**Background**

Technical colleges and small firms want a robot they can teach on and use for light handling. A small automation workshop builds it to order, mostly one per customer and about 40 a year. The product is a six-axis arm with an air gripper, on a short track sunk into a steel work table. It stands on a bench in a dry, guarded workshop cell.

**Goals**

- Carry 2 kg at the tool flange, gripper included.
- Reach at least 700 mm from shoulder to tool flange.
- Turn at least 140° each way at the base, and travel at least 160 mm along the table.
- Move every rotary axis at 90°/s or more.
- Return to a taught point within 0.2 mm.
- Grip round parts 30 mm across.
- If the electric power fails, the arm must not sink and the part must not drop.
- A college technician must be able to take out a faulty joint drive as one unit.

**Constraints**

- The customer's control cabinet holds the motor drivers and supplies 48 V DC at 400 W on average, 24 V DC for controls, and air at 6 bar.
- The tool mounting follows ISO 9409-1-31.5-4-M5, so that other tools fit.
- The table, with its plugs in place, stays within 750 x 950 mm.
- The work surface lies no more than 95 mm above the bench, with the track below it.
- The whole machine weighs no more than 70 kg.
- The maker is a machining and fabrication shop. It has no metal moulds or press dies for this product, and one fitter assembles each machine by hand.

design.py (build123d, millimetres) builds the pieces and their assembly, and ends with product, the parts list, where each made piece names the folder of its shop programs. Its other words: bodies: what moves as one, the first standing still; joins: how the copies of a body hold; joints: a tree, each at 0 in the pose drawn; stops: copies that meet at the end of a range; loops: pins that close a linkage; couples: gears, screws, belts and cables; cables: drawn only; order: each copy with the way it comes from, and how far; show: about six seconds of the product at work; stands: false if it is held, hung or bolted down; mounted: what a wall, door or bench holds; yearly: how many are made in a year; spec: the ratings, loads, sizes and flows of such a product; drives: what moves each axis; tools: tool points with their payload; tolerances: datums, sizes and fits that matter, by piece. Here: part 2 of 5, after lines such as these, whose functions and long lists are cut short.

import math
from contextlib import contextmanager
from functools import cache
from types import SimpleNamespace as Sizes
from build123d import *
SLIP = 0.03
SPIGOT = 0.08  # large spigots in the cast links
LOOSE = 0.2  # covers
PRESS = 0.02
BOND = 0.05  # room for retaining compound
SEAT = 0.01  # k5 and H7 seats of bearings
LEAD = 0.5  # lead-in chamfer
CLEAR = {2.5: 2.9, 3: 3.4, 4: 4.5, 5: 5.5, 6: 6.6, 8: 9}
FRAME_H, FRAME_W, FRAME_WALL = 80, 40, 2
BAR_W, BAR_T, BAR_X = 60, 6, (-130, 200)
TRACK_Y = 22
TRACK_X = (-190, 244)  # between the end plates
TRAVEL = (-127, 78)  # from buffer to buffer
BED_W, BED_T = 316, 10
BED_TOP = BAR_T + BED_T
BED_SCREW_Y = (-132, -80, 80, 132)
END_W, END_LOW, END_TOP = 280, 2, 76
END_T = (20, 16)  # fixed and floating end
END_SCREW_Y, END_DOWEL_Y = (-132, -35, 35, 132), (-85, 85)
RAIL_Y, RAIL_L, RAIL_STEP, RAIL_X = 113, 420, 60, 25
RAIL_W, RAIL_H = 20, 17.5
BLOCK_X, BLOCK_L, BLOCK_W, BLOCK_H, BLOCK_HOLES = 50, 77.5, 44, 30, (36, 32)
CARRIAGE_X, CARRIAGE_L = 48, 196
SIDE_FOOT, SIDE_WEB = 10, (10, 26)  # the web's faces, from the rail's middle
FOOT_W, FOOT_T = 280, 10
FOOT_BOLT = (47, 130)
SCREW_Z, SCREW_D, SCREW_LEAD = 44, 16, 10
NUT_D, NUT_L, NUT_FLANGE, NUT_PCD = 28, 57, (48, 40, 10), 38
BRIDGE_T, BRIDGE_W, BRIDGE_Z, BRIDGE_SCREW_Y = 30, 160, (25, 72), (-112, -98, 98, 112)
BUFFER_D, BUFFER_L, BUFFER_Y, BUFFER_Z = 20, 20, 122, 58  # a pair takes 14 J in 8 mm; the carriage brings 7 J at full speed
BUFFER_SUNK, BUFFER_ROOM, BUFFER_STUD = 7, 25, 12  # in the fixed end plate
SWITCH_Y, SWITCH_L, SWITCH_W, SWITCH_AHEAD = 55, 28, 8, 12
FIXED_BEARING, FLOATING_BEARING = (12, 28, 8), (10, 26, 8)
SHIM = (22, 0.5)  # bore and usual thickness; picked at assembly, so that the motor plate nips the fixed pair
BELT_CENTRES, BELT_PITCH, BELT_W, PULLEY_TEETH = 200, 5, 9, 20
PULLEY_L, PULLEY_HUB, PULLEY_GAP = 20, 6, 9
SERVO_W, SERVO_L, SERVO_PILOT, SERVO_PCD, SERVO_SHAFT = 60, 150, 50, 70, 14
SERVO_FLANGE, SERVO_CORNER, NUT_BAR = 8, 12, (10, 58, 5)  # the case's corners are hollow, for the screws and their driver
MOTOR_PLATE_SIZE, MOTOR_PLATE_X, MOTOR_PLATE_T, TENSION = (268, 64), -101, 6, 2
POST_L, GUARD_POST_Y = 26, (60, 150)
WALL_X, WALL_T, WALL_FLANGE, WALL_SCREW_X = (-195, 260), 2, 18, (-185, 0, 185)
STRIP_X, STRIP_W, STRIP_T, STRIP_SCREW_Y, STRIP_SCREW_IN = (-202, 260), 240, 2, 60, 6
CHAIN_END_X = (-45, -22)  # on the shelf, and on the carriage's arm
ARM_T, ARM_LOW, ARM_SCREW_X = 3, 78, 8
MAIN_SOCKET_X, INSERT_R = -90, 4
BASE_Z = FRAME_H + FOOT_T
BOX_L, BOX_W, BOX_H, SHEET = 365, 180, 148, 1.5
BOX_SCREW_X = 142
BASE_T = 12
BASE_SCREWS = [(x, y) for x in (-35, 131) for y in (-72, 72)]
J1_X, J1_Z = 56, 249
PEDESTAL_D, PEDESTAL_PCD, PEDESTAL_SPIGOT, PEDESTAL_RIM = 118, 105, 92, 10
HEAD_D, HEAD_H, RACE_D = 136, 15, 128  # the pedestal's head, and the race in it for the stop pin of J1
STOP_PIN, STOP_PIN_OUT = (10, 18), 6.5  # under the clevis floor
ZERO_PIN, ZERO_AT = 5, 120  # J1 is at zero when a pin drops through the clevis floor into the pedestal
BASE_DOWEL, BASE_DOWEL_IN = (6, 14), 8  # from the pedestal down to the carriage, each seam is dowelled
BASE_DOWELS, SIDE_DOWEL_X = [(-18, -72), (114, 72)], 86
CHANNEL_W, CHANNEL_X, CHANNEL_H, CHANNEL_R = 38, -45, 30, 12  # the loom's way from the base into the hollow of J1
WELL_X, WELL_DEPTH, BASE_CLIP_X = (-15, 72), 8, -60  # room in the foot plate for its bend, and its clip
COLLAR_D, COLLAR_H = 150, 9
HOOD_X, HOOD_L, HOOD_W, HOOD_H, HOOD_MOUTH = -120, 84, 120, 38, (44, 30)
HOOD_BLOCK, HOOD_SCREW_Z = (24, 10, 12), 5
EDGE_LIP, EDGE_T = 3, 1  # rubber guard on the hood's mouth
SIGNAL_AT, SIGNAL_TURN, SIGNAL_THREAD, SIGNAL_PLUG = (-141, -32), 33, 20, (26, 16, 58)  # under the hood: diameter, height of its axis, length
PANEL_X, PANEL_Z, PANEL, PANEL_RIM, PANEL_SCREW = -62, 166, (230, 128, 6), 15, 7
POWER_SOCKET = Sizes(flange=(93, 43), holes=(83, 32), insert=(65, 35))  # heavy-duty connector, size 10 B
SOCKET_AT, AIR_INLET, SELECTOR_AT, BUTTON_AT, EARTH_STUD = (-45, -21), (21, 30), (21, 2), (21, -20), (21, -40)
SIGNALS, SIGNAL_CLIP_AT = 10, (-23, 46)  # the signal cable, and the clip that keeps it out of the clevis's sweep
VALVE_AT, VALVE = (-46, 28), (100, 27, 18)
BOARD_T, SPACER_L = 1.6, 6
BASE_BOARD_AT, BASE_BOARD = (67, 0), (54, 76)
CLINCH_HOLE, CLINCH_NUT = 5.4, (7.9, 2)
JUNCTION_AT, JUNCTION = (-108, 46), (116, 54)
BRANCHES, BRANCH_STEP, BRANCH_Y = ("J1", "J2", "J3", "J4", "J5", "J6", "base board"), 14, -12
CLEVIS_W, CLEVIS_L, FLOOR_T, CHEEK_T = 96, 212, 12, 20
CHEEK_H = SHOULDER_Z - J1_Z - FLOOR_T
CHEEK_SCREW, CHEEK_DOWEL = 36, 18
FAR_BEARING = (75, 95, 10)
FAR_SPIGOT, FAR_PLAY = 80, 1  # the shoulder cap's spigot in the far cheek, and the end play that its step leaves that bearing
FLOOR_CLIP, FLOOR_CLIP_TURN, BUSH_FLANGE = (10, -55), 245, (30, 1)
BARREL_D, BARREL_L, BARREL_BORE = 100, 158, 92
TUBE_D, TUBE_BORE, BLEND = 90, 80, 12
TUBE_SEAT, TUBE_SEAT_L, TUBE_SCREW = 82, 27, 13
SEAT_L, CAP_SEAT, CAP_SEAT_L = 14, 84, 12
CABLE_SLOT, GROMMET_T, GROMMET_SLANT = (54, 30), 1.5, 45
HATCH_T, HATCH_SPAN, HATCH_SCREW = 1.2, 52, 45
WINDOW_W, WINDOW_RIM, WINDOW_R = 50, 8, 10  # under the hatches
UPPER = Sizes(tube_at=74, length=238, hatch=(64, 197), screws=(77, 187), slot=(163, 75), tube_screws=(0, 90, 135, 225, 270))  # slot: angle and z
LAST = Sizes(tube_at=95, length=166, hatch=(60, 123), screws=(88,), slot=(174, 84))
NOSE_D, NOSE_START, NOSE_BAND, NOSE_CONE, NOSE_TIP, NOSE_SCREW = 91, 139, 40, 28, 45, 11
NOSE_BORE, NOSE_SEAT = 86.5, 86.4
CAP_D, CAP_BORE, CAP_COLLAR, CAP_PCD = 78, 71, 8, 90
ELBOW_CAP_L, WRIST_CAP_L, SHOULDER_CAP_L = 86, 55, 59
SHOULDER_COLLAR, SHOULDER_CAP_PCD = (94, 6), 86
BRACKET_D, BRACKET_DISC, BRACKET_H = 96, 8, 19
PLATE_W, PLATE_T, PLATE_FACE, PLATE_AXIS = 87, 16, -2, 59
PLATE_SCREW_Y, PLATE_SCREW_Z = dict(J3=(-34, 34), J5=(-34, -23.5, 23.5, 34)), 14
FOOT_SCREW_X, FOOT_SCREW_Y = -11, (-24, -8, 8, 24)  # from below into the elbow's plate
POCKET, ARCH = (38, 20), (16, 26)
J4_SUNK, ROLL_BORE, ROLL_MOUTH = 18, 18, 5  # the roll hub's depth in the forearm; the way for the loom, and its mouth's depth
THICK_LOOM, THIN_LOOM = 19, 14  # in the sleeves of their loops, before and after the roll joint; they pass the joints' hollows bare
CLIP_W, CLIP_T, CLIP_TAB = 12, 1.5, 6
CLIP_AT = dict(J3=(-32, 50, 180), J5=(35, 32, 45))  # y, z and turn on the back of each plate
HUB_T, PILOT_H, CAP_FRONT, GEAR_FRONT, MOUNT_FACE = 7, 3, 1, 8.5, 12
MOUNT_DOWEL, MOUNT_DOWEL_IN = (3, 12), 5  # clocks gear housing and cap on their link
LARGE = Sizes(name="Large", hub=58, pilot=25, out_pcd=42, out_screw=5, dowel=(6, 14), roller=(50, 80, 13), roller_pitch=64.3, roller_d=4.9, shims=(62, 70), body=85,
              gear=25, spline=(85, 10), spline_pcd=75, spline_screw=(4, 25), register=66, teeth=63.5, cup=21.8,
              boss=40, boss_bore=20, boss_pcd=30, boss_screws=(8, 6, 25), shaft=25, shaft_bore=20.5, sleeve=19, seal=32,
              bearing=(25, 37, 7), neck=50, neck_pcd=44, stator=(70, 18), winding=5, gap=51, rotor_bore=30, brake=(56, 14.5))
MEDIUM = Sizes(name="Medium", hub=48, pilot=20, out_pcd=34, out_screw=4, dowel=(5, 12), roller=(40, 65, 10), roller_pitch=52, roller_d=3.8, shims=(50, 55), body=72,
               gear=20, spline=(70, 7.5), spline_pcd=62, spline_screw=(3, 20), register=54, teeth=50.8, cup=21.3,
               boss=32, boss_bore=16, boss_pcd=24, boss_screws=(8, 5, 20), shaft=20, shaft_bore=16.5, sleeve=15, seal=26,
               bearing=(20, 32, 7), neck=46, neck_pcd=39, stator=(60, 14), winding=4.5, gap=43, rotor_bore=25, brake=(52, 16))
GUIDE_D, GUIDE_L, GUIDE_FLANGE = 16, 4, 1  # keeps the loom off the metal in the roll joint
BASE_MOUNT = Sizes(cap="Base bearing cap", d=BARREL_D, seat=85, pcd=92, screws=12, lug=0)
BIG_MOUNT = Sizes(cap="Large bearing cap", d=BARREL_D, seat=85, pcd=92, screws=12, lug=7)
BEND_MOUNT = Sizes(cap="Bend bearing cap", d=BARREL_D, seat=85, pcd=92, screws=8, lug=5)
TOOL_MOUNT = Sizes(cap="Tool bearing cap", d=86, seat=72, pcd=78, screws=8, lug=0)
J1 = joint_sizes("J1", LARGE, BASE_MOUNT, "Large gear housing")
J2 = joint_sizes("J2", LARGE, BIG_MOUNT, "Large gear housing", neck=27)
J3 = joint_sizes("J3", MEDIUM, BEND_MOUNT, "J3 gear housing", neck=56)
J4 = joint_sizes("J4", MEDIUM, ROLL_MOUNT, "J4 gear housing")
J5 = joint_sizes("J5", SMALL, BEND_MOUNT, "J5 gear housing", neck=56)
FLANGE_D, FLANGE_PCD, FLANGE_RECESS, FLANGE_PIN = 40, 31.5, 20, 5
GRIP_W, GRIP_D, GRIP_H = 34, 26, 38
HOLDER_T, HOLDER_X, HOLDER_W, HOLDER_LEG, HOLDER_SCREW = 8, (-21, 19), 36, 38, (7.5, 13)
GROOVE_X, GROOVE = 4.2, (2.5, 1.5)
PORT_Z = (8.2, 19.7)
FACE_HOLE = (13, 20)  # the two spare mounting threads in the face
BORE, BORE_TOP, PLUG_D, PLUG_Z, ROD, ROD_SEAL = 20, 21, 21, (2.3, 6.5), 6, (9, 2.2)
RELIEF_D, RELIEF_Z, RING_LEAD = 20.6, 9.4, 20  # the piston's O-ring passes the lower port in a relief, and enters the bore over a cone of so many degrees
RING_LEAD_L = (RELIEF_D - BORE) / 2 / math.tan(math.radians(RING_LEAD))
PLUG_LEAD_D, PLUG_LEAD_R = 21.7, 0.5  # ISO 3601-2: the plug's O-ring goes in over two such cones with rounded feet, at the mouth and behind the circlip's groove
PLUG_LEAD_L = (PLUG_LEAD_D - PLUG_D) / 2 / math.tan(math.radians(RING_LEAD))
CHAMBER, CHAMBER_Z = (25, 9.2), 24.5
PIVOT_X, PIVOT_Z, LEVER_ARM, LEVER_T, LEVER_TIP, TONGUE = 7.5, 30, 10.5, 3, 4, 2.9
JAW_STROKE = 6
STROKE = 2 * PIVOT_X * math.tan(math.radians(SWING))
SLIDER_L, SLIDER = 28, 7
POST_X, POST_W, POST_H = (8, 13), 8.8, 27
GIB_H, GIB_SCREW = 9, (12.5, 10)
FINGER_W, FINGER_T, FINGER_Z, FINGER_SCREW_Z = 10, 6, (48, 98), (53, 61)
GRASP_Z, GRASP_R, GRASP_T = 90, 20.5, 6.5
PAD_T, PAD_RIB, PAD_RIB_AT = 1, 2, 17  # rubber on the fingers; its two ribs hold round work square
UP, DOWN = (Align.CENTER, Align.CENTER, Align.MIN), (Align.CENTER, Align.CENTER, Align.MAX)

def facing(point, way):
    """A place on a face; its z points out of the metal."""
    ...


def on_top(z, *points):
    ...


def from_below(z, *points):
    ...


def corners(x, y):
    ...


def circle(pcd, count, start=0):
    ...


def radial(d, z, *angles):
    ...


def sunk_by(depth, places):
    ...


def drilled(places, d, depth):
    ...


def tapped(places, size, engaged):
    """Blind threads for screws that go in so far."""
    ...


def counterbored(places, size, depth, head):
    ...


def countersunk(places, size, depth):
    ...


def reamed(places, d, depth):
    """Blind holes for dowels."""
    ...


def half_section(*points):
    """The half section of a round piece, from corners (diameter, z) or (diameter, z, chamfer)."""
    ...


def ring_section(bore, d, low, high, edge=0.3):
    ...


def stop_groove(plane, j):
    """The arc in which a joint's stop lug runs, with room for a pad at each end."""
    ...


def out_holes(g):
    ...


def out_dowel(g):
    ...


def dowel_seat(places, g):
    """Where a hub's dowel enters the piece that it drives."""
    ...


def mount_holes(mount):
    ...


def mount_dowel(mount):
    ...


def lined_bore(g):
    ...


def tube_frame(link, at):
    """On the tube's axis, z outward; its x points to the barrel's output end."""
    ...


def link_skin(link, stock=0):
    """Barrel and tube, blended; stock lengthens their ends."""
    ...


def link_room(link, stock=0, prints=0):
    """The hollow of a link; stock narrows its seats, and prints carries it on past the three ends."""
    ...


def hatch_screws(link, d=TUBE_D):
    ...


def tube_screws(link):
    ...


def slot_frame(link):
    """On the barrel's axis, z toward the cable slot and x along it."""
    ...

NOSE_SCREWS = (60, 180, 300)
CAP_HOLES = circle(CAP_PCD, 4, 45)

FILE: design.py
def make_link(link):
    mount = BIG_MOUNT if link is UPPER else BEND_MOUNT
    with BuildPart() as body:
        add(link_skin(link))
        add(link_room(link), mode=Mode.SUBTRACT)
        with BuildSketch(Plane.XY.offset(link.tube_at)):
            with Locations((sum(link.hatch) / 2, 0)):
                RectangleRounded(link.hatch[1] - link.hatch[0] - 2 * WINDOW_RIM, WINDOW_W, WINDOW_R)
        extrude(amount=TUBE_D / 2 + 1, both=True, mode=Mode.SUBTRACT)
        with BuildSketch(Plane(slot_frame(link)).offset(BARREL_D / 2 + 1)):
            SlotOverall(*CABLE_SLOT)
        extrude(amount=-14, mode=Mode.SUBTRACT)
        tapped(from_below(0, *mount_holes(mount)), 3, 8.2)
        reamed(from_below(0, mount_dowel(mount)), MOUNT_DOWEL[0] - PRESS, MOUNT_DOWEL_IN)
        drilled(hatch_screws(link), 4, 7)
        if link is not UPPER:
            tapped(on_top(BARREL_L, *CAP_HOLES), 3, 7.2)
        if link is LAST:
            with BuildSketch(Plane(tube_frame(link, NOSE_START))):
                Circle(TUBE_D)
                Circle(NOSE_SEAT / 2, mode=Mode.SUBTRACT)
            extrude(amount=link.length - NOSE_START, mode=Mode.SUBTRACT)
            tapped([tube_frame(link, link.length) * p for p in on_top(0, *mount_holes(TOOL_MOUNT))], 3, 8.2)
            reamed([tube_frame(link, link.length) * Pos(*mount_dowel(TOOL_MOUNT))], MOUNT_DOWEL[0] - PRESS, MOUNT_DOWEL_IN)
            drilled([tube_frame(link, NOSE_START) * p for p in radial(NOSE_BORE, NOSE_SCREW, *NOSE_SCREWS)], 3, 8.5)
        else:
            countersunk(tube_screws(link), 5, 6)
    return body.part


GRIP_HOLE = Pos(0, 0, (BARREL_D + BARREL_BORE) / 4) * Rot(0, GROMMET_SLANT, 0)


def make_slot_grommet(loom):
    """Shuts a barrel's cable slot and grips the loom, which has a tie on each side of it; its origin is on the barrel's axis, and z points to the slot."""
    def wall(out, depth):
        with BuildSketch(Plane.XZ) as ring:
            Circle(BARREL_D / 2 + out)
            Circle(BARREL_BORE / 2 - out, mode=Mode.SUBTRACT)
        return extrude(ring.sketch, amount=depth, both=True, mode=Mode.PRIVATE)

    def oval(out):
        with BuildSketch() as slot:
            SlotOverall(*(v + 2 * out for v in CABLE_SLOT))
        return extrude(slot.sketch, amount=BARREL_D, mode=Mode.PRIVATE)

    with BuildPart() as grommet:
        add(oval(GROMMET_T))
        add(wall(GROMMET_T, CABLE_SLOT[1]), mode=Mode.INTERSECT)
        add(wall(0, CABLE_SLOT[1]) - oval(0), mode=Mode.SUBTRACT)
        with Locations(GRIP_HOLE):
            Cylinder(loom / 2, BARREL_D, mode=Mode.SUBTRACT)
    return grommet.part


def make_hatch(link):
    """Rolled sheet; it lies round z, with its middle on +x."""
    low, high = link.hatch
    with BuildPart() as hatch:
        with BuildSketch(Plane.XZ.rotated((0, 0, -HATCH_SPAN))):
            with Locations((TUBE_D / 2, low)):
                Rectangle(HATCH_T, high - low, align=Align.MIN)
        revolve(axis=Axis.Z, revolution_arc=2 * HATCH_SPAN)
        fillet([e for e in hatch.edges() if e.length < 2 * HATCH_T], 5)
        for at in link.screws:
            drilled(radial(TUBE_D + 2 * HATCH_T, at, -HATCH_SCREW, HATCH_SCREW), CLEAR[4], 2 * HATCH_T)
    return hatch.part


def make_motor_cap(length):
    with BuildPart() as cap:
        revolve(half_section((CAP_BORE, -3, 1.5), (CAP_SEAT - LOOSE, -3, LEAD), (CAP_SEAT - LOOSE, 0), (BARREL_D, 0, 0.3), (BARREL_D, CAP_COLLAR, 1), (CAP_D, CAP_COLLAR),
                             (CAP_D, length, 1), (0, length), (0, length - 3), (CAP_BORE, length - 3)), Axis.Z)
        drilled(on_top(CAP_COLLAR, *CAP_HOLES), CLEAR[3], CAP_COLLAR)
        drilled(on_top(CAP_COLLAR, *CAP_HOLES), 7, 3.2)
    return cap.part


SHOULDER_CAP_HOLES = circle(SHOULDER_CAP_PCD, 4, 45)
FAR_GAP = CLEVIS_L - 2 * CHEEK_T - MOUNT_FACE - BARREL_L


def make_shoulder_cap():
    """Its spigot passes the far cheek and carries the barrel's second bearing, as a slip fit, so that the cap comes off; a step behind the inner ring keeps the bearing in."""
    (d, t), spigot, seat = SHOULDER_COLLAR, FAR_SPIGOT - SLIP, FAR_BEARING[0] - SLIP
    shoulder, tip = FAR_PLAY - CHEEK_T - FAR_GAP, -CHEEK_T - FAR_GAP - FAR_BEARING[2]
    with BuildPart() as cap:
        revolve(half_section((CAP_BORE, tip, LEAD), (seat, tip, LEAD), (seat, shoulder), (spigot, shoulder, LEAD), (spigot, 0), (d, 0, 0.3), (d, t, LEAD), (CAP_D, t),
                             (CAP_D, SHOULDER_CAP_L, 1), (0, SHOULDER_CAP_L), (0, SHOULDER_CAP_L - 3), (CAP_BORE, SHOULDER_CAP_L - 3)), Axis.Z)
        counterbored(on_top(t, *SHOULDER_CAP_HOLES), 3, t, 3.2)
    return cap.part


def make_nose():
    tip, bore = NOSE_BAND + NOSE_CONE, FLANGE_D + 1
    with BuildPart() as nose:
        revolve(half_section((NOSE_BORE, 0, LEAD), (NOSE_D, 0, 0.3), (NOSE_D, NOSE_BAND), (NOSE_TIP, tip), (bore, tip), (bore, tip - 2), (NOSE_BORE, NOSE_BAND - 1)), Axis.Z)
        countersunk(radial(NOSE_D, NOSE_SCREW, *NOSE_SCREWS), 3, 4)
    return nose.part


# ---------------------------------------------------------------- brackets

PLATE_BACK = PLATE_FACE - PLATE_T
POCKET_X = PLATE_BACK - POCKET[1] / 2
FOOT_SCREWS = [(FOOT_SCREW_X, y) for y in FOOT_SCREW_Y]
TO_NEXT_HUB = Pos(PLATE_FACE, 0, PLATE_AXIS) * Rot(0, 90, 0) * Rot(0, 0, 180)


def clip_frame(joint):
    """Where the loom's clip is screwed to a plate, seen from the tube's end."""
    y, z, turn = CLIP_AT[joint]
    return Pos(PLATE_BACK, y, z) * Rot(turn, 0, 0) * Rot(0, -90, 0)


def clip_eye(loom):
    """The middle of a clip's eye, from its screw."""
    return loom / 2 + CLIP_T + CLIP_TAB, loom / 2 + CLIP_T


def make_loom_clip(loom):
    """The loom runs along y."""
    with BuildPart() as clip:
        with BuildSketch(Plane.XZ):
            with Locations((-CLIP_TAB, 0)):
                Rectangle(clip_eye(loom)[0] + CLIP_TAB, CLIP_T, align=Align.MIN)
            with Locations(clip_eye(loom)):
                Circle(loom / 2 + CLIP_T - 0.1)
                Circle(loom / 2, mode=Mode.SUBTRACT)
        extrude(amount=CLIP_W / 2, both=True)
        drilled(on_top(CLIP_T, (0, 0)), CLEAR[4], CLIP_T)
    return clip.part


def make_bracket_base(wrist):
    """The elbow's plugs into the upper arm; the wrist's sits on the roll hub."""
    if wrist:
        recess = PILOT_H + GUIDE_FLANGE + 0.2 - J4_SUNK
        under = [(ROLL_BORE, BRACKET_H), (ROLL_BORE, recess), (MEDIUM.pilot, recess), (MEDIUM.pilot, -J4_SUNK, LEAD), (MEDIUM.hub, -J4_SUNK, LEAD), (MEDIUM.hub, 0.5), (BRACKET_D, 0.5, 0.3)]
    else:
        tip = 1 - TUBE_SEAT_L
        under = [(0, BRACKET_H), (0, 0), (70, 0), (70, tip, LEAD), (TUBE_SEAT - BOND, tip, 0.8), (TUBE_SEAT - BOND, 0), (BRACKET_D, 0, 0.3)]
    with BuildPart() as base:
        revolve(half_section(*under, (BRACKET_D, BRACKET_H, LEAD)), Axis.Z)
        with Locations((PLATE_BACK, 0, BRACKET_DISC)):
            Box(BRACKET_D, BRACKET_D, BRACKET_H, align=(Align.MIN, Align.CENTER, Align.MIN), mode=Mode.SUBTRACT)
        with BuildSketch(Plane.XY.offset(BRACKET_H)):
            with Locations((POCKET_X, 0)):
                SlotOverall(*POCKET, rotation=90)
            with Locations((PLATE_BACK, 0)):
                Rectangle(POCKET[1], POCKET[0], align=(Align.CENTER, Align.CENTER))
        extrude(amount=BRACKET_DISC - BRACKET_H, mode=Mode.SUBTRACT)
        if wrist:
            with BuildSketch(Plane.XY.offset(BRACKET_DISC)):  # leads the cables from the hub under the plate
                with Locations((-6.5, 0)):
                    SlotCenterToCenter(13, ARCH[0])
            extrude(amount=-BRACKET_DISC - ROLL_MOUTH, mode=Mode.SUBTRACT)
            counterbored(on_top(BRACKET_DISC, *circle(MEDIUM.out_pcd, 6, 30)), 4, BRACKET_DISC + J4_SUNK, BRACKET_DISC + 10)
            dowel_seat([Rot(0, 0, 150) * p for p in from_below(-J4_SUNK, out_dowel(MEDIUM))], MEDIUM)
            extrude(stop_groove(Plane.XY.rotated((0, 0, -45)), J4), amount=J4.stop.groove, mode=Mode.SUBTRACT)
        else:
            with BuildSketch(Plane.XY.offset(BRACKET_DISC)):
                with Locations((POCKET_X, 0)):
                    SlotOverall(*POCKET, rotation=90)
            extrude(amount=-BRACKET_DISC - TUBE_SEAT_L, mode=Mode.SUBTRACT)
            drilled(on_top(BRACKET_DISC, *FOOT_SCREWS), CLEAR[6], BRACKET_DISC)
            drilled(radial(TUBE_SEAT, -TUBE_SCREW, *UPPER.tube_screws), 5, 7)
        tapped([facing((PLATE_BACK, y, PLATE_SCREW_Z), (1, 0, 0)) for y in PLATE_SCREW_Y["J5" if wrist else "J3"]], 5, 9.5)
    return base.part


def plate_screws(j):
    return [(PLATE_SCREW_Z - PLATE_AXIS, y) for y in PLATE_SCREW_Y[j.name]]


def make_bracket_plate(j):
    """Its origin is on the next joint's axis, in the face that takes the hub; x runs along the tube."""
    foot = PLATE_AXIS - BRACKET_DISC
    with BuildPart() as plate:
        with BuildSketch():
            Circle(PLATE_W / 2)
            Rectangle(foot, PLATE_W, align=(Align.MAX, Align.CENTER))
            if j is J5:
                with Locations((-foot, 0)):
                    SlotOverall(2 * (ARCH[1] - BRACKET_DISC), ARCH[0], mode=Mode.SUBTRACT)
        extrude(amount=-PLATE_T)
        Hole(MEDIUM.pilot / 2)
        drilled(on_top(0, *out_holes(MEDIUM)), CLEAR[4], PLATE_T)
        dowel_seat(on_top(0, out_dowel(MEDIUM)), MEDIUM)
        counterbored(on_top(0, *plate_screws(j)), 5, PLATE_T, 5.5)
        if j is J3:
            tapped([TO_NEXT_HUB.inverse() * p for p in from_below(BRACKET_DISC, *FOOT_SCREWS)], 6, 12)
        tapped([TO_NEXT_HUB.inverse() * clip_frame(j.name)], 4, 6.5)
        extrude(stop_groove(Plane.XY, j), amount=-j.stop.groove, mode=Mode.SUBTRACT)
    return plate.part


# ---------------------------------------------------------------- clevis

CHEEK_Y = (CLEVIS_L - CHEEK_T) / 2
ZERO_HOLE = circle(2 * J1.stop.r, 1, ZERO_AT)[0]


def make_clevis_floor():
    """Of steel, and without a groove: the whole torque of the shoulder twists it."""
    with BuildPart() as floor:
        Box(CLEVIS_W, CLEVIS_L, FLOOR_T, align=UP)
        Hole(LARGE.pilot / 2)
        counterbored(on_top(FLOOR_T, *out_holes(LARGE)), 5, FLOOR_T, 5.5)
        drilled(on_top(FLOOR_T, *corners(CHEEK_SCREW, CHEEK_Y)), CLEAR[6], FLOOR_T)
        drilled(on_top(FLOOR_T, *corners(CHEEK_DOWEL, CHEEK_Y)), 6 - PRESS, FLOOR_T)
        dowel_seat([Rot(0, 0, 180) * p for p in from_below(0, out_dowel(LARGE))], LARGE)
        tapped(on_top(FLOOR_T, FLOOR_CLIP), 4, 6.5)
        drilled(on_top(FLOOR_T, (0, J1.stop.r)), STOP_PIN[0] - PRESS, FLOOR_T)
        drilled(on_top(FLOOR_T, ZERO_HOLE), ZERO_PIN + 0.02, FLOOR_T)
    return floor.part


def make_floor_bush():
    """The loom comes up out of J1 through its flared mouth."""
    (flange, t), d, bore, low = BUSH_FLANGE, LARGE.pilot + BOND, lined_bore(LARGE), PILOT_H + 0.5 - FLOOR_T
    with BuildPart() as bush:
        revolve(half_section((bore, low), (d, low, LEAD), (d, 0), (flange, 0), (flange, t, 0.3), (bore + 8, t), (bore + 3.4, -0.8), (bore, -4)), Axis.Z)
    return bush.part


def make_cheek(near):
    """Its origin is on the shoulder's axis; x points up, and z across the clevis from the near face."""
    with BuildPart() as cheek:
        with BuildSketch():
            Circle(CLEVIS_W / 2)
            Rectangle(CHEEK_H, CLEVIS_W, align=(Align.MAX, Align.CENTER))
        extrude(amount=CHEEK_T)
        drilled(on_top(CHEEK_T, (5 - CHEEK_H, 0)), 5.2, CHEEK_T)
        tapped([facing((-CHEEK_H, s * CHEEK_SCREW, CHEEK_T / 2), (-1, 0, 0)) for s in (-1, 1)], 6, 13)
        reamed([facing((-CHEEK_H, s * CHEEK_DOWEL, CHEEK_T / 2), (-1, 0, 0)) for s in (-1, 1)], 6.02, 9)
        if near:
            Hole(LARGE.pilot / 2)
            counterbored(from_below(0, *out_holes(LARGE)), 5, CHEEK_T, 5.5)
            dowel_seat(on_top(CHEEK_T, out_dowel(LARGE)), LARGE)
            extrude(stop_groove(Plane.XY.offset(CHEEK_T), J2), amount=-J2.stop.groove, mode=Mode.SUBTRACT)
        else:
            Hole(FAR_SPIGOT / 2)
            tapped(on_top(CHEEK_T, *SHOULDER_CAP_HOLES), 3, 7.2)
    return cheek.part


# ---------------------------------------------------------------- gripper

HOLDER_SCREWS = [facing((HOLDER_X[0], s * HOLDER_SCREW[0], HOLDER_SCREW[1]), (-1, 0, 0)) for s in (-1, 1)]
PORTS = [facing((GRIP_W / 2, 0, z), (1, 0, 0)) for z in PORT_Z]
PIN_Z = PIVOT_Z + STROKE / 2
PISTON_Z = PLUG_Z[1] + STROKE


def make_gripper_holder():
    with BuildPart() as holder:
        with BuildSketch():
            with Locations((sum(HOLDER_X) / 2, 0)):
                RectangleRounded(HOLDER_X[1] - HOLDER_X[0], HOLDER_W, 2)
        extrude(amount=-HOLDER_T)
        with Locations((HOLDER_X[0], 0, 0)):
            Box(-HOLDER_X[0] - GRIP_W / 2, GRIP_D, HOLDER_LEG, align=(Align.MIN, Align.CENTER, Align.MIN))
        with Locations((0, 0, -HOLDER_T)):
            Cylinder((FLANGE_RECESS - SLIP) / 2, PILOT_H, align=DOWN)
        with BuildSketch():  # the air tubes leave through this slot
            with Locations((0, HOLDER_W / 2)):
                SlotCenterToCenter(HOLDER_W, 9.4, rotation=90)
        extrude(amount=-HOLDER_T - PILOT_H, mode=Mode.SUBTRACT)
        countersunk(on_top(0, *circle(FLANGE_PCD, 4, 45)), 5, HOLDER_T)
        reamed(from_below(-HOLDER_T, (-FLANGE_PCD / 2, 0)), FLANGE_PIN - PRESS, 4)
        countersunk(HOLDER_SCREWS, 4, -HOLDER_X[0] - GRIP_W / 2)
    return holder.part


def make_gripper_body():
    with BuildPart() as body:
        Box(GRIP_W, GRIP_D, GRIP_H, align=UP)
        revolve(half_section((0, 0), (PLUG_LEAD_D, 0), (PLUG_D, PLUG_LEAD_L), (PLUG_D, PLUG_Z[0] - 1.1), (PLUG_D + 1, PLUG_Z[0] - 1.1), (PLUG_D + 1, PLUG_Z[0]),
                             (PLUG_LEAD_D, PLUG_Z[0]), (PLUG_D, PLUG_Z[0] + PLUG_LEAD_L),
                             (PLUG_D, PLUG_Z[1]), (RELIEF_D, PLUG_Z[1]), (RELIEF_D, RELIEF_Z), (BORE, RELIEF_Z + RING_LEAD_L),
                             (BORE, BORE_TOP), (ROD_SEAL[0], BORE_TOP), (ROD_SEAL[0], BORE_TOP + ROD_SEAL[1]),
                             (ROD, BORE_TOP + ROD_SEAL[1]), (ROD, GRIP_H), (0, GRIP_H)), Axis.Z, mode=Mode.SUBTRACT)
        rims = body.edges().filter_by(GeomType.CIRCLE)
        fillet([e for e in rims for z in (0, PLUG_Z[0]) if abs(e.arc_center.Z - z - PLUG_LEAD_L) < 0.01], PLUG_LEAD_R)
        with BuildSketch(Plane.XY.offset(CHAMBER_Z)):
            RectangleRounded(*CHAMBER, 2.2)
        extrude(amount=GRIP_H, mode=Mode.SUBTRACT)
        with Locations(*on_top(0, (-GROOVE_X, -GRIP_D / 2), (GROOVE_X, -GRIP_D / 2))):  # for piston switches
            Box(GROOVE[0], 2 * GROOVE[1], GRIP_H, align=UP, mode=Mode.SUBTRACT)
        drilled([facing((s * PIVOT_X, GRIP_D / 2, PIVOT_Z), (0, 1, 0)) for s in (-1, 1)], 3 - PRESS, GRIP_D)
        drilled([facing((0, GRIP_D / 2, PIN_Z), (0, 1, 0))], 3.2, GRIP_D / 2)  # the rod's pin goes in here
        drilled(PORTS, 5, 4.2)
        drilled(PORTS, 4.2, 5.6)
        drilled(PORTS, 2, 9)
        tapped(sunk_by(-HOLDER_X[0] - GRIP_W / 2, HOLDER_SCREWS), 4, 4)
        tapped(on_top(GRIP_H, *corners(*GIB_SCREW)), 2.5, 5)
        tapped([facing((s * FACE_HOLE[0], -GRIP_D / 2, FACE_HOLE[1]), (0, -1, 0)) for s in (-1, 1)], 3, 5)
    return body.part


def make_gripper_plug():
    d, h = PLUG_D - BOND, PLUG_Z[1] - PLUG_Z[0]
    with BuildPart() as plug:
        revolve(half_section((0, 0), (d, 0, 0.2), (d, h / 2 - 1), (PLUG_D - 2.4, h / 2 - 1), (PLUG_D - 2.4, h / 2 + 1), (d, h / 2 + 1), (d, h, 0.1), (0, h)), Axis.Z)
    return plug.part


PISTON_RING_Z = 5.2


def make_piston():
    d, rod, top, pin = BORE - 0.08, ROD - BOND, BORE_TOP - PISTON_Z, PIN_Z - PISTON_Z
    with BuildPart() as piston:
        revolve(half_section((0, 0), (12, 0, 0.3), (12, 3), (d, 3, 0.2), (d, PISTON_RING_Z - 1), (BORE - 2.5, PISTON_RING_Z - 1), (BORE - 2.5, PISTON_RING_Z + 1),
                             (d, PISTON_RING_Z + 1), (d, 7.4, 0.2), (12, 7.4), (12, top, 0.3), (rod, top), (rod, pin + 3, LEAD), (0, pin + 3)), Axis.Z)
        for side in (-1, 1):
            with Locations((0, side * (TONGUE + ROD) / 2, pin - 4.2)):
                Box(2 * ROD, ROD, 10, align=UP, mode=Mode.SUBTRACT)
        drilled([facing((0, ROD / 2, pin), (0, 1, 0))], 2.5 - PRESS, ROD)
    return piston.part


def make_piston_magnet():
    with BuildPart() as ring:
        revolve(ring_section(12 + BOND, 17, 0, 3), Axis.Z)
    return ring.part


def make_lever():
    """A bell crank: its slot takes the rod's pin, and its round tip drives a jaw."""
    with BuildPart() as lever:
        with BuildSketch() as outline:
            Circle(3.2)
            with Locations((-4, 0)):
                SlotCenterToCenter(7.4, 5.6)
            Polygon((-2.6, 0), (2.6, 0), (1.1, LEVER_ARM - 1), (-1.1, LEVER_ARM - 1), align=None)
            with Locations((0, LEVER_ARM)):
                Circle((LEVER_TIP - BOND) / 2)
            fillet([v for v in outline.vertices() if v.Y > 1 and v.X > -4 and v.Y < LEVER_ARM or -4 < v.X < -1 and v.Y < 0], 1.6)
            Circle(1.515, mode=Mode.SUBTRACT)
            with Locations((-PIVOT_X - 0.17, 0)):
                SlotCenterToCenter(0.6, 2.55, mode=Mode.SUBTRACT)
        extrude(amount=LEVER_T)
    return lever.part


def make_jaw():
    """Drawn open, on the body's top; the two sliders pass each other."""
    end, play, post = GRIP_W / 2, 0.02, sum(POST_X) / 2
    with BuildPart() as jaw:
        with Locations((end, play, 0)):
            Box(SLIDER_L, SLIDER - 2 * play, SLIDER, align=(Align.MAX, Align.MIN, Align.MIN))
        with Locations((post, 0, SLIDER + 0.1)):
            Box(POST_X[1] - POST_X[0], POST_W, POST_H - SLIDER - 0.1, align=UP)
        with Locations((post, play, SLIDER)):
            Box(POST_X[1] - POST_X[0], POST_W / 2 - play, 1, align=(Align.CENTER, Align.MIN, Align.MIN))
        with BuildSketch(Plane.XZ):
            with Locations((PIVOT_X + JAW_STROKE / 2, 0)):
                RectangleRounded(LEVER_TIP, 9.8, 1.6)
        extrude(amount=SLIDER, both=True, mode=Mode.SUBTRACT)
        drilled([facing((POST_X[1], 0, z - GRIP_H), (1, 0, 0)) for z in FINGER_SCREW_Z], 3, POST_X[1] - POST_X[0])
    return jaw.part


def make_gib():
    with BuildPart() as gib:
        with BuildSketch(Plane.YZ):
            lip, inner = POST_W / 2 + 0.1, SLIDER + 0.02
            Polygon((inner, 0), (GRIP_D / 2, 0), (GRIP_D / 2, GIB_H), (lip, GIB_H), (lip, SLIDER + 0.04), (inner, SLIDER + 0.04), align=None)
        extrude(amount=GRIP_W / 2, both=True)
        drilled(on_top(GIB_H, *corners(*GIB_SCREW)[1::2]), CLEAR[2.5], GIB_H)
    return gib.part


def make_finger():
    """Drawn flat: x outward from the gripper's middle, y along the gripper."""
    low, high = FINGER_Z
    with BuildPart() as finger:
        with BuildSketch() as outline:
            with Locations((0, GRASP_Z)):
                Circle(GRASP_R + GRASP_T)
            with Locations((POST_X[1] - 2, POST_H + GRIP_H + 3)):
                Rectangle(GRASP_R, high - POST_H - GRIP_H - 3, align=Align.MIN, mode=Mode.INTERSECT)
            with Locations((POST_X[1], low)):
                Rectangle(FINGER_T, GRASP_Z - GRASP_R + 2 - low, align=Align.MIN)
            with Locations((0, GRASP_Z)):
                Circle(GRASP_R, mode=Mode.SUBTRACT)
            for corner in ((POST_X[1] + FINGER_T, GRASP_Z - GRASP_R), (POST_X[1], POST_H + GRIP_H + 3)):
                fillet(outline.vertices().sort_by_distance((*corner, 0))[0], 1.6)
        extrude(amount=FINGER_W / 2, both=True)
        drilled([facing((POST_X[1] + FINGER_T, z, 0), (1, 0, 0)) for z in FINGER_SCREW_Z], CLEAR[3], FINGER_T)
    return finger.part


def make_finger_pad():
    """Drawn as it lies in the finger."""
    with BuildPart() as pad:
        with BuildSketch():
            with Locations((0, GRASP_Z)):
                Circle(GRASP_R)
                Circle(GRASP_R - PAD_T, mode=Mode.SUBTRACT)
                with PolarLocations(GRASP_R, 2, -PAD_RIB_AT, 4 * PAD_RIB_AT):
                    Circle(PAD_RIB)
                Circle(GRASP_R, mode=Mode.INTERSECT)
            with Locations((POST_X[1], FINGER_Z[1] - 0.5)):
                Rectangle(GRASP_R, 2 * GRASP_R, align=(Align.MIN, Align.MAX), mode=Mode.INTERSECT)
        extrude(amount=FINGER_W / 2, both=True)
    return pad.part


def make_air_elbow():
    """Swivel push-in elbow; its tube leaves along +x."""
    with BuildPart() as elbow:
        revolve(half_section((2, -3), (5, -3), (5, 0), (8, 0), (8, 2.5), (7, 2.5), (7, 3), (9, 3), (9, 11, 1.5), (0, 11), (0, 8), (2, 8)), Axis.Z)
        with Locations(facing((0, 0, 7), (1, 0, 0))):
            Cylinder(4.2, 12, align=UP)
        drilled([facing((12, 0, 7), (1, 0, 0))], 4, 8)
        drilled([facing((12, 0, 7), (1, 0, 0))], 2, 12)
    return elbow.part


def make_circlip():
    with BuildPart() as clip:
        with BuildSketch():
            Circle((PLUG_D + 1) / 2 - 0.02)
            Circle(PLUG_D / 2 - 1.8, mode=Mode.SUBTRACT)
            Rectangle(PLUG_D, 4, align=(Align.MIN, Align.CENTER), mode=Mode.SUBTRACT)
        extrude(amount=1)
    return clip.part


# ---------------------------------------------------------------- base

PEDESTAL_H = J1_Z - MOUNT_FACE - BASE_Z - BASE_T
PEDESTAL_HOLES, PEDESTAL_DOWEL = circle(PEDESTAL_PCD, 6, 30), (PEDESTAL_PCD / 2, 0)
RACE = Pos(0, 0, PEDESTAL_H + PEDESTAL_RIM) * Rot(0, 0, 90)
COLLAR_SCREWS = (15, 105, 195, 285)
BOX_SCREWS = [facing((x, y, BASE_T / 2), (0, y, 0)) for x, y in corners(BOX_SCREW_X, BOX_W / 2)]
HOOD_BLOCK_Y = HOOD_W / 2 - SHEET - HOOD_BLOCK[1] / 2

HOOD_BLOCK_HOLES = [(-7.5, 0), (7.5, 0)]
PANEL_HOLES = [(k * (PANEL[0] / 2 - PANEL_SCREW), s * (PANEL[1] / 2 - PANEL_SCREW)) for k in (-1, 0, 1) for s in (-1, 1)]
PANEL_FRAME = Pos(PANEL_X, BOX_W / 2, PANEL_Z - BASE_Z) * Rot(90, 0, 0)  # on the cover's rear; z points into the base
VALVE_HOLES = [(-16, -9), (16, -9)]
BASE_BOARD_HOLES = corners(BASE_BOARD[0] / 2 - 4, BASE_BOARD[1] / 2 - 4)
JUNCTION_HOLES = corners(JUNCTION[0] / 2 - 4, JUNCTION[1] / 2 - 4)
BRANCH_PLUGS = {name: ((k - 3) * BRANCH_STEP, BRANCH_Y) for k, name in enumerate(BRANCHES)}
SIDE_DOWELS = [(s * SIDE_DOWEL_X, sum(SIDE_WEB) / 2) for s in (-1, 1)]  # only the rear side takes pins, so that the rails set the sides' distance


def moved_to(at, points):
    return [(at[0] + x, at[1] + y) for x, y in points]


def socket_screws(socket):
    return corners(socket.holes[0] / 2, socket.holes[1] / 2)


def make_base_plate():
    with BuildPart() as plate:
        with BuildSketch():
            RectangleRounded(BOX_L - 2 * SHEET - 1, BOX_W - 2 * SHEET - 0.1, 3)
            with Locations((J1_X, 0)):
                Circle(PEDESTAL_SPIGOT / 2, mode=Mode.SUBTRACT)
            with Locations((CHANNEL_X, 0)):
                RectangleRounded(J1_X - CHANNEL_X, CHANNEL_W, CHANNEL_R, align=(Align.MIN, Align.CENTER), mode=Mode.SUBTRACT)
        extrude(amount=BASE_T)
        counterbored(from_below(0, *moved_to((J1_X, 0), PEDESTAL_HOLES)), 6, BASE_T, 6.5)
        drilled(on_top(BASE_T, *BASE_SCREWS), 6, BASE_T)
        tapped(sunk_by(SHEET, BOX_SCREWS), 4, 6.5)
        drilled(on_top(BASE_T, (BASE_CLIP_X, -clip_eye(THICK_LOOM)[0])), 4, BASE_T)
        drilled(on_top(BASE_T, *BASE_DOWELS, *moved_to((J1_X, 0), [PEDESTAL_DOWEL])), BASE_DOWEL[0] - PRESS, BASE_T)
        tapped(on_top(BASE_T, *moved_to(JUNCTION_AT, JUNCTION_HOLES)), 3, 6)
    return plate.part


def make_pedestal():
    """Carries the cartridge of J1, and in its head the stop."""
    top, bore, head = PEDESTAL_H + PEDESTAL_RIM, BASE_MOUNT.seat, HEAD_D - 0.1
    with BuildPart() as pedestal:
        revolve(half_section((bore, -3, LEAD), (PEDESTAL_SPIGOT - SPIGOT, -3, LEAD), (PEDESTAL_SPIGOT - SPIGOT, 0), (PEDESTAL_D, 0, LEAD), (PEDESTAL_D, top - HEAD_H),
                             (head, top - HEAD_H, LEAD), (head, top, LEAD), (BARREL_D + 1, top), (BARREL_D + 1, PEDESTAL_H), (bore, PEDESTAL_H, 0.8)), Axis.Z)
        extrude(stop_groove(Plane(RACE), J1), amount=J1.stop.groove, dir=(0, 0, -1), mode=Mode.SUBTRACT)
        with BuildSketch(Plane.YZ):  # for the loom, and for a finger to the plugs of J1
            RectangleRounded(CHANNEL_W, 2 * CHANNEL_H, CHANNEL_R)
        extrude(amount=-PEDESTAL_D, mode=Mode.SUBTRACT)
        tapped(on_top(PEDESTAL_H, *mount_holes(BASE_MOUNT)), 3, 8.2)
        reamed(on_top(PEDESTAL_H, mount_dowel(BASE_MOUNT)), MOUNT_DOWEL[0] - PRESS, MOUNT_DOWEL_IN)
        reamed(on_top(top - J1.stop.groove, ZERO_HOLE), ZERO_PIN + 0.02, 5)
        reamed(from_below(0, PEDESTAL_DOWEL), BASE_DOWEL[0] + 0.02, BASE_DOWEL[1] - BASE_DOWEL_IN + 0.5)
        tapped(from_below(0, *PEDESTAL_HOLES), 6, 10.5)
    return pedestal.part


def make_collar():
    """Closes the gap between the pedestal and the cover."""
    with BuildPart() as collar:
        revolve(ring_section(HEAD_D, COLLAR_D, 0, COLLAR_H, LEAD), Axis.Z)
        drilled(radial(COLLAR_D, COLLAR_H / 2, *COLLAR_SCREWS), 4, (COLLAR_D - HEAD_D) / 2 + 1)
    return collar.part


def channel_section(plane, width, height, t):
    """A sheet bent down on both sides, with bends of one thickness."""
    with BuildSketch(plane) as section:
        with Locations((0, height)):
            RectangleRounded(width, 3 * height, 2 * t, align=(Align.CENTER, Align.MAX))
        with Locations((0, height - t)):
            RectangleRounded(width - 2 * t, 3 * height, t, align=(Align.CENTER, Align.MAX), mode=Mode.SUBTRACT)
        Rectangle(2 * width, 4 * height, align=(Align.CENTER, Align.MAX), mode=Mode.SUBTRACT)
    return section.sketch


CORNER_RELIEF, CORNER_GAP = 3 * SHEET, 0.2


def tray(length, width, height):
    """A lid with four sides bent down; front and rear lap over the ends."""
    extrude(channel_section(Plane.YZ, width, height, SHEET), amount=length / 2 - CORNER_RELIEF, both=True)
    extrude(channel_section(Plane.XZ, length, height, SHEET), amount=width / 2 - CORNER_RELIEF, both=True)
    with Locations(*[(0, s * (width - SHEET) / 2, 0) for s in (-1, 1)]):
        Box(length, SHEET, height - CORNER_RELIEF, align=UP)
    with Locations(*[(s * (length - SHEET) / 2, 0, 0) for s in (-1, 1)]):
        Box(SHEET, width - 2 * (SHEET + CORNER_GAP), height - CORNER_RELIEF, align=UP)


PANEL_WINDOW = (PANEL[0] - 2 * PANEL_RIM, PANEL[1] - 2 * PANEL_RIM)


def make_base_cover():
    with BuildPart() as cover:
        tray(BOX_L, BOX_W, BOX_H)
        drilled(on_top(BOX_H, (J1_X, 0)), HEAD_D + 2, SHEET)
        drilled(on_top(BOX_H, SIGNAL_AT), SIGNAL_THREAD + 0.4, SHEET)
        with BuildSketch(Plane(PANEL_FRAME).offset(SHEET)):
            RectangleRounded(*PANEL_WINDOW, 4)
        extrude(amount=-SHEET, mode=Mode.SUBTRACT)
        drilled(BOX_SCREWS, CLEAR[4], SHEET)
        drilled([PANEL_FRAME * p for p in on_top(SHEET, *PANEL_HOLES)], CLINCH_HOLE, SHEET)
        for side in (-1, 1):
            drilled(on_top(BOX_H, *moved_to((HOOD_X, side * HOOD_BLOCK_Y), HOOD_BLOCK_HOLES)), CLEAR[3], SHEET)
    return cover.part


MOUTH = (HOOD_MOUTH[0], 2 * HOOD_MOUTH[1], 3)
HOOD_SCREWS = [facing((0, s * HOOD_W / 2, HOOD_SCREW_Z), (0, s, 0)) for s in (-1, 1)]


def make_hood():
    with BuildPart() as hood:
        tray(HOOD_L, HOOD_W, HOOD_H)
        with BuildSketch(Plane.YZ.offset(HOOD_L / 2)):
            RectangleRounded(*MOUTH)
        extrude(amount=-SHEET, mode=Mode.SUBTRACT)
        drilled(HOOD_SCREWS, CLEAR[4], SHEET)
    return hood.part


def make_hood_block():
    with BuildPart() as block:
        Box(*HOOD_BLOCK, align=UP)
        drilled(on_top(HOOD_BLOCK[2], *HOOD_BLOCK_HOLES), 3, HOOD_BLOCK[2])
        drilled([facing((0, HOOD_BLOCK[1] / 2, HOOD_SCREW_Z), (0, 1, 0))], 4, HOOD_BLOCK[1])
    return block.part


def make_edge_guard():
    """Rubber channel round the hood's mouth, whose sheet lies under z = 0; it grips the sheet."""
    length, width, r = MOUTH
    with BuildPart() as guard:
        with BuildSketch(Plane.XY.offset(EDGE_T)):
            RectangleRounded(length + 2 * EDGE_LIP, width + 2 * EDGE_LIP, r + EDGE_LIP)
            RectangleRounded(length - 2 * EDGE_T, width - 2 * EDGE_T, r - EDGE_T, mode=Mode.SUBTRACT)
            Rectangle(2 * length, width, align=(Align.CENTER, Align.MAX), mode=Mode.SUBTRACT)
        extrude(amount=-SHEET - 2 * EDGE_T)
        with BuildSketch(Plane.XY.offset(-0.1)):
            Rectangle(2 * length, 2 * width)
            RectangleRounded(*MOUTH, mode=Mode.SUBTRACT)
        extrude(amount=0.2 - SHEET, mode=Mode.SUBTRACT)
    return guard.part


def make_connector_plate():
    """Its top is the inner face."""
    threads = {3: moved_to(VALVE_AT, VALVE_HOLES) + moved_to(BASE_BOARD_AT, BASE_BOARD_HOLES), 4: moved_to(SOCKET_AT, socket_screws(POWER_SOCKET)) + [SIGNAL_CLIP_AT],
               5: [EARTH_STUD], 12: [AIR_INLET, SELECTOR_AT, BUTTON_AT]}
    with BuildPart() as plate:
        with BuildSketch():
            RectangleRounded(*PANEL[:2], 4)
            with Locations(SOCKET_AT):
                RectangleRounded(*POWER_SOCKET.insert, 3, mode=Mode.SUBTRACT)
        extrude(amount=PANEL[2])
        drilled(on_top(PANEL[2], *PANEL_HOLES), CLEAR[4], PANEL[2])
        for size, points in threads.items():
            drilled(on_top(PANEL[2], *points), size, PANEL[2])
    return plate.part


def make_socket(sizes):
    """The bulkhead housing, with the cable's hood latched on it."""
    with BuildPart() as socket:
        with BuildSketch():
            RectangleRounded(*sizes.flange, 4)
        extrude(amount=4)
        with BuildSketch():
            RectangleRounded(sizes.flange[0] - 20, sizes.flange[1], 5)
        extrude(amount=62)
        with BuildSketch():
            RectangleRounded(sizes.insert[0] - 1, sizes.insert[1] - 1, INSERT_R)
        extrude(amount=-16)
        revolve(half_section((0, 62), (27, 62), (27, 70), (24, 70), (24, 82, 3), (0, 82)), Axis.Z)
        drilled(on_top(4, *socket_screws(sizes)), CLEAR[4], 4)
    return socket.part


def make_signal_socket():
    """The angled housing, with the cable's plug screwed on it; the cable leaves along +x."""
    d, high, length = SIGNAL_PLUG
    with BuildPart() as socket:
        revolve(half_section((0, -9), (SIGNAL_THREAD, -9, LEAD), (SIGNAL_THREAD, 0), (d + 2, 0), (d + 2, high + d / 2 + 1, 5), (0, high + d / 2 + 1)), Axis.Z)
        with Locations(facing((0, 0, high), (1, 0, 0))):
            Cylinder(d / 2 - 3, length, align=UP)
            with Locations((0, 0, d / 2 + 5)):
                Cylinder(d / 2, d, align=UP)
    return socket.part


def make_brake_selector():
    """Screwed into the plate from inside; its knob is at -z."""
    with BuildPart() as switch:
        revolve(half_section((0, -22), (10, -22, 1), (10, -10), (6, -10), (6, -8), (12, -8), (12, 0), (25, 0), (25, 16, 1), (0, 16)), Axis.Z)
    return switch.part


def make_release_button():
    with BuildPart() as button:
        revolve(half_section((0, -20), (10, -20), (10, -12), (12, -12), (12, 0), (14, 0), (14, 1.5, LEAD), (9, 1.5), (9, 2.5, LEAD), (0, 2.5)), Axis.Z)
    return button.part


def make_air_inlet():
    with BuildPart() as inlet:
        with BuildSketch():
            RegularPolygon(7, 6, major_radius=False)
        extrude(amount=5)
        revolve(half_section((0, -14), (10, -14), (10, -10), (12, -10), (12, 10, 1), (0, 10)), Axis.Z)
        Hole(2)
    return inlet.part


VALVE_PORTS = [(-10, 6), (10, 6), (0, -4)]  # open, close, supply


def make_valve():
    length, width, height = VALVE
    with BuildPart() as valve:
        Box(0.5 * length, width, height, align=UP)
        with Locations((0, 0, 1)):
            Box(length, width - 6, height - 2, align=UP)  # the two coils
        with Locations(*on_top(height, *VALVE_PORTS)):
            Cylinder(4.5, 9, align=UP)
        drilled(on_top(height + 9, *VALVE_PORTS), 4, 9)
        drilled(on_top(height, *VALVE_HOLES), CLEAR[3], height)
    return valve.part


def make_base_board():
    with BuildPart() as board:
        Box(*BASE_BOARD, BOARD_T, align=UP)
        drilled(on_top(BOARD_T, *BASE_BOARD_HOLES), 3.2, BOARD_T)
    return board.part


def make_junction_board():
    with BuildPart() as board:
        Box(*JUNCTION, BOARD_T, align=UP)
        drilled(on_top(BOARD_T, *JUNCTION_HOLES), 3.2, BOARD_T)
    return board.part


ARM_SCREWS = [facing((CHAIN_END_X[1] - CARRIAGE_X + s * ARM_SCREW_X, FOOT_W / 2, FOOT_T / 2), (0, 1, 0)) for s in (-1, 1)]


def make_foot_plate():
    with BuildPart() as plate:
        Box(CARRIAGE_L, FOOT_W, FOOT_T, align=UP)
        with BuildSketch(Plane.XY.offset(FOOT_T)):
            with Locations((sum(WELL_X) / 2 - CARRIAGE_X, -TRACK_Y)):
                RectangleRounded(WELL_X[1] - WELL_X[0], CHANNEL_W, CHANNEL_R)
        extrude(amount=-WELL_DEPTH, mode=Mode.SUBTRACT)
        tapped(ARM_SCREWS, 5, 9)
        drilled(on_top(FOOT_T, *corners(*FOOT_BOLT)), CLEAR[6], FOOT_T)
        counterbored(from_below(0, *moved_to((-CARRIAGE_X, -TRACK_Y), BASE_SCREWS)), 6, FOOT_T, 6.2)
        drilled(on_top(FOOT_T, *moved_to((-CARRIAGE_X, -TRACK_Y), BASE_DOWELS)), BASE_DOWEL[0] + 0.02, FOOT_T)
        reamed(from_below(0, *moved_to((0, RAIL_Y), SIDE_DOWELS)), BASE_DOWEL[0] + 0.02, BASE_DOWEL[1] - BASE_DOWEL_IN + 0.5)
    return plate.part


# ---------------------------------------------------------------- track; its pieces lie along x, with y = 0 on the screw

RAIL_HOLES = [((k - 3) * RAIL_STEP, 0) for k in range(7)]
BLOCK_SCREWS = corners(BLOCK_HOLES[0] / 2, BLOCK_HOLES[1] / 2)
BLOCK_TOP = BED_TOP + BLOCK_H
BED_SCREWS = [(x, y) for x in BAR_X for y in BED_SCREW_Y]
SWITCH_X = [CARRIAGE_X + end + math.copysign(1, end) * ((BRIDGE_T + SWITCH_W) / 2 - SWITCH_AHEAD) for end in TRAVEL]
SWITCH_HOLES = [(0, -4), (0, 4)]
SWITCH_SLOT = (RAIL_X, SWITCH_Y + 12)
TRACK_ENDS = (TRACK_X[0] - END_T[0], TRACK_X[1] + END_T[1])
MOTOR_PLATE_SCREWS = corners(24, 20)
SERVO_HOLES = circle(SERVO_PCD, 4, 45)
BUFFERS = [(-BUFFER_Y, BUFFER_Z), (BUFFER_Y, BUFFER_Z)]


def on_side(x, way, *points):
    """Places on a face across the track, from points (y, z)."""
    return [facing((x, y, z), (way, 0, 0)) for y, z in points]


def wall_screws(side, y):
    return [facing((sum(WALL_X) / 2 + x, side * y, BAR_T + BED_T / 2), (0, side, 0)) for x in WALL_SCREW_X]


def make_bed():
    edge = BAR_T + BED_T / 2
    with BuildPart() as bed:
        with Locations((sum(TRACK_X) / 2, 0, BAR_T)):
            Box(TRACK_X[1] - TRACK_X[0], BED_W, BED_T, align=UP)
        with BuildSketch(Plane.XY.offset(BED_TOP)):  # for the switches' leads
            with Locations(SWITCH_SLOT):
                SlotOverall(44, 18, rotation=90)
        extrude(amount=-BED_T, mode=Mode.SUBTRACT)
        counterbored(on_top(BED_TOP, *BED_SCREWS), 6, BED_T, 6)
        for side in (-1, 1):
            drilled(on_top(BED_TOP, *moved_to((RAIL_X, side * RAIL_Y), RAIL_HOLES)), 5, BED_T)
            tapped(wall_screws(side, BED_W / 2), 4, 6)
        for x, switch, way in zip(TRACK_X, SWITCH_X, (-1, 1)):
            drilled(on_top(BED_TOP, *moved_to((switch, SWITCH_Y), SWITCH_HOLES)), 3, BED_T)
            tapped(on_side(x, way, *[(y, edge) for y in END_SCREW_Y]), 5, 10)
            reamed(on_side(x, way, *[(y, edge) for y in END_DOWEL_Y]), 5 - PRESS, 8)
    return bed.part


def make_end_plate(fixed):
    """Drawn flat: x across the track, y up, and z outward from its inner face."""
    t, edge = END_T[not fixed], BAR_T + BED_T / 2
    with BuildPart() as plate:
        with Locations((0, END_LOW, 0)):
            Box(END_W, END_TOP - END_LOW, t, align=(Align.CENTER, Align.MIN, Align.MIN))
        if fixed:
            drilled(on_top(t, (0, SCREW_Z)), FIXED_BEARING[1] + SEAT, 2 * FIXED_BEARING[2] + SHIM[1])
            drilled(on_top(t, *moved_to((0, SCREW_Z), MOTOR_PLATE_SCREWS)), 5, t)
        else:
            drilled(from_below(0, (0, SCREW_Z)), FLOATING_BEARING[1] + PRESS, FLOATING_BEARING[2] + 1)
        drilled(on_top(t, (0, SCREW_Z)), 24 if fixed else 22, t)
        counterbored(on_top(t, *[(y, edge) for y in END_SCREW_Y]), 5, t, t - 10)
        drilled(on_top(t, *[(y, edge) for y in END_DOWEL_Y]), 5.02, t)
        drilled(on_top(t, *BUFFERS), 6, t)
        if fixed:
            drilled(from_below(0, *BUFFERS), BUFFER_ROOM, BUFFER_SUNK)
        tapped([facing((s * STRIP_SCREW_Y, END_TOP, STRIP_SCREW_IN), (0, 1, 0)) for s in (-1, 1)], 3, 6)
    return plate.part


def make_carriage_side():
    """Its origin lies on the blocks, over the rail's middle; +y is outward."""
    high = FRAME_H - BLOCK_TOP
    with BuildPart() as side:
        with BuildSketch(Plane.YZ):
            Polygon((-BLOCK_W / 2, 0), (SIDE_WEB[1], 0), (SIDE_WEB[1], high), (SIDE_WEB[0], high), (SIDE_WEB[0], SIDE_FOOT), (-BLOCK_W / 2, SIDE_FOOT), align=None)
        extrude(amount=CARRIAGE_L / 2, both=True)
        for x in (-BLOCK_X, BLOCK_X):
            counterbored(on_top(high, *moved_to((x, 0), BLOCK_SCREWS)), 5, high, high - 4.5)
        tapped(on_top(high, *[(s * FOOT_BOLT[0], FOOT_BOLT[1] - RAIL_Y) for s in (-1, 1)]), 6, 10)
        reamed(on_top(high, *SIDE_DOWELS), BASE_DOWEL[0] - PRESS, BASE_DOWEL_IN)
        drilled(on_top(SIDE_FOOT, *[(0, y - RAIL_Y) for y in BRIDGE_SCREW_Y[2:]]), 6, SIDE_FOOT)
    return side.part


NUT_HOLES = [p for k, p in enumerate(circle(NUT_PCD, 8)) if k not in (2, 6)]
BRIDGE_SCREWS = [facing((y, BRIDGE_Z[1], 0), (0, 1, 0)) for y in BRIDGE_SCREW_Y]


def make_nut_bridge():
    """Drawn flat: x across the track, y up."""
    (low, high), seat = BRIDGE_Z, BLOCK_TOP + SIDE_FOOT
    with BuildPart() as bridge:
        with BuildSketch() as outline:
            with Locations((0, high)):
                Rectangle(BRIDGE_W, high - low, align=(Align.CENTER, Align.MAX))
                Rectangle(2 * (RAIL_Y + SIDE_WEB[0] - 2), high - seat, align=(Align.CENTER, Align.MAX))
            fillet([v for v in outline.vertices() if abs(v.Y - seat) < 0.1 and abs(v.X) < BRIDGE_W / 2 + 1], 9)
            with Locations((0, SCREW_Z)):
                Circle(NUT_D / 2, mode=Mode.SUBTRACT)
        extrude(amount=BRIDGE_T / 2, both=True)
        tapped(on_top(BRIDGE_T / 2, *moved_to((0, SCREW_Z), NUT_HOLES)), 5, 10)
        counterbored(BRIDGE_SCREWS, 6, high - seat, 6)
    return bridge.part


def make_motor_plate():
    """Drawn flat, with its origin on the screw; its slots set the belt's tension."""
    with BuildPart() as plate:
        with BuildSketch():
            with Locations((MOTOR_PLATE_X, 0)):
                RectangleRounded(*MOTOR_PLATE_SIZE, 4)
            Circle(12, mode=Mode.SUBTRACT)
            with Locations((-BELT_CENTRES, 0)):
                SlotCenterToCenter(2 * TENSION, SERVO_PILOT + 0.1, mode=Mode.SUBTRACT)
            with Locations(*moved_to((-BELT_CENTRES, 0), SERVO_HOLES)):
                SlotCenterToCenter(2 * TENSION, CLEAR[5], mode=Mode.SUBTRACT)
        extrude(amount=MOTOR_PLATE_T)
        drilled(on_top(MOTOR_PLATE_T, *MOTOR_PLATE_SCREWS), CLEAR[5], MOTOR_PLATE_T)
        drilled(on_top(MOTOR_PLATE_T, *[(-y, 0) for y in GUARD_POST_Y]), 4, MOTOR_PLATE_T)
    return plate.part


def make_nut_bar():
    """Takes two of the servo's screws, and slides with them behind the motor plate's slots."""
    with BuildPart() as bar:
        Box(*NUT_BAR, align=UP)
        drilled(on_top(NUT_BAR[2], *[(0, y) for _, y in SERVO_HOLES[1:3]]), 5, NUT_BAR[2])
    return bar.part


def angle_section(plane, flange, height, t):
    """A sheet bent once: the outer corner is the origin, the flange runs to -x and the leg to -y."""
    with BuildSketch(plane) as section:
        RectangleRounded(4 * flange, 4 * height, 2 * t, align=Align.MAX)
        with Locations((-t, -t)):
            RectangleRounded(4 * flange, 4 * height, t, align=Align.MAX, mode=Mode.SUBTRACT)
        Rectangle(flange, height, align=Align.MAX, mode=Mode.INTERSECT)
    return section.sketch


GUARD_H = POST_L + SHEET - 0.5
GUARD_HOLES = [(-MOTOR_PLATE_X - y, 0) for y in GUARD_POST_Y]


def make_belt_guard():
    with BuildPart() as guard:
        tray(*MOTOR_PLATE_SIZE, GUARD_H)
        drilled(on_top(GUARD_H, *GUARD_HOLES), CLEAR[4], SHEET)
    return guard.part


def make_track_wall():
    """Its origin is the middle of its outer top edge."""
    middle, half = sum(WALL_X) / 2, (WALL_X[1] - WALL_X[0]) / 2
    with BuildPart() as wall:
        extrude(angle_section(Plane.YZ, WALL_FLANGE, END_TOP - BAR_T, WALL_T), amount=half - 0.5, both=True)
        drilled([Pos(-middle, 0, -END_TOP) * p for p in wall_screws(1, 0)], CLEAR[4], WALL_T)
    return wall.part


STRIP_HOLES = [(x, s * STRIP_SCREW_Y) for x in (TRACK_X[0] - STRIP_SCREW_IN, TRACK_X[1] + STRIP_SCREW_IN) for s in (-1, 1)]


def make_track_cover():
    with BuildPart() as cover:
        with BuildSketch():
            with Locations((sum(STRIP_X) / 2, 0)):
                RectangleRounded(STRIP_X[1] - STRIP_X[0], STRIP_W, 2)
        extrude(amount=STRIP_T)
        drilled(on_top(STRIP_T, *STRIP_HOLES), CLEAR[3], STRIP_T)
    return cover.part


def rail_section(play=0):
    with BuildSketch(Plane.YZ) as section:
        w, waist, h = RAIL_W / 2 + play, 7.3 + play, RAIL_H + play
        half = [(w, 0), (w, 5), (waist, 7.5), (waist, 10.5), (w, 13), (w, h - 2), (w - 2, h)]
        Polygon(*half, *[(-y, z) for y, z in half[::-1]], align=None)
    return section.sketch


def make_rail():
    with BuildPart() as rail:
        extrude(rail_section(), amount=RAIL_L / 2, both=True)
        drilled(on_top(RAIL_H, *RAIL_HOLES), 6, RAIL_H)
        drilled(on_top(RAIL_H, *RAIL_HOLES), 9.5, 8.5)
    return rail.part


def make_rail_block():
    with BuildPart() as block:
        with Locations((0, 0, 4.6)):
            Box(50.5, BLOCK_W, BLOCK_H - 4.6, align=UP)
            Box(BLOCK_L, BLOCK_W - 1, BLOCK_H - 5.6, align=UP)  # end caps and wipers
        extrude(rail_section(0.04), amount=BLOCK_L, both=True, mode=Mode.SUBTRACT)
        drilled(on_top(BLOCK_H, *BLOCK_SCREWS), 5, 6.5)
    return block.part


JOURNAL, LOCK_NUT_H, NUT_THREAD = 2 * FIXED_BEARING[2], 8, SHIM[1] + PULLEY_GAP
SCREW_START = TRACK_ENDS[0] + SHIM[1] + JOURNAL  # the shoulder at the fixed end
SCREW_L = TRACK_X[1] - SCREW_START
DRIVE_END = JOURNAL + NUT_THREAD + PULLEY_L
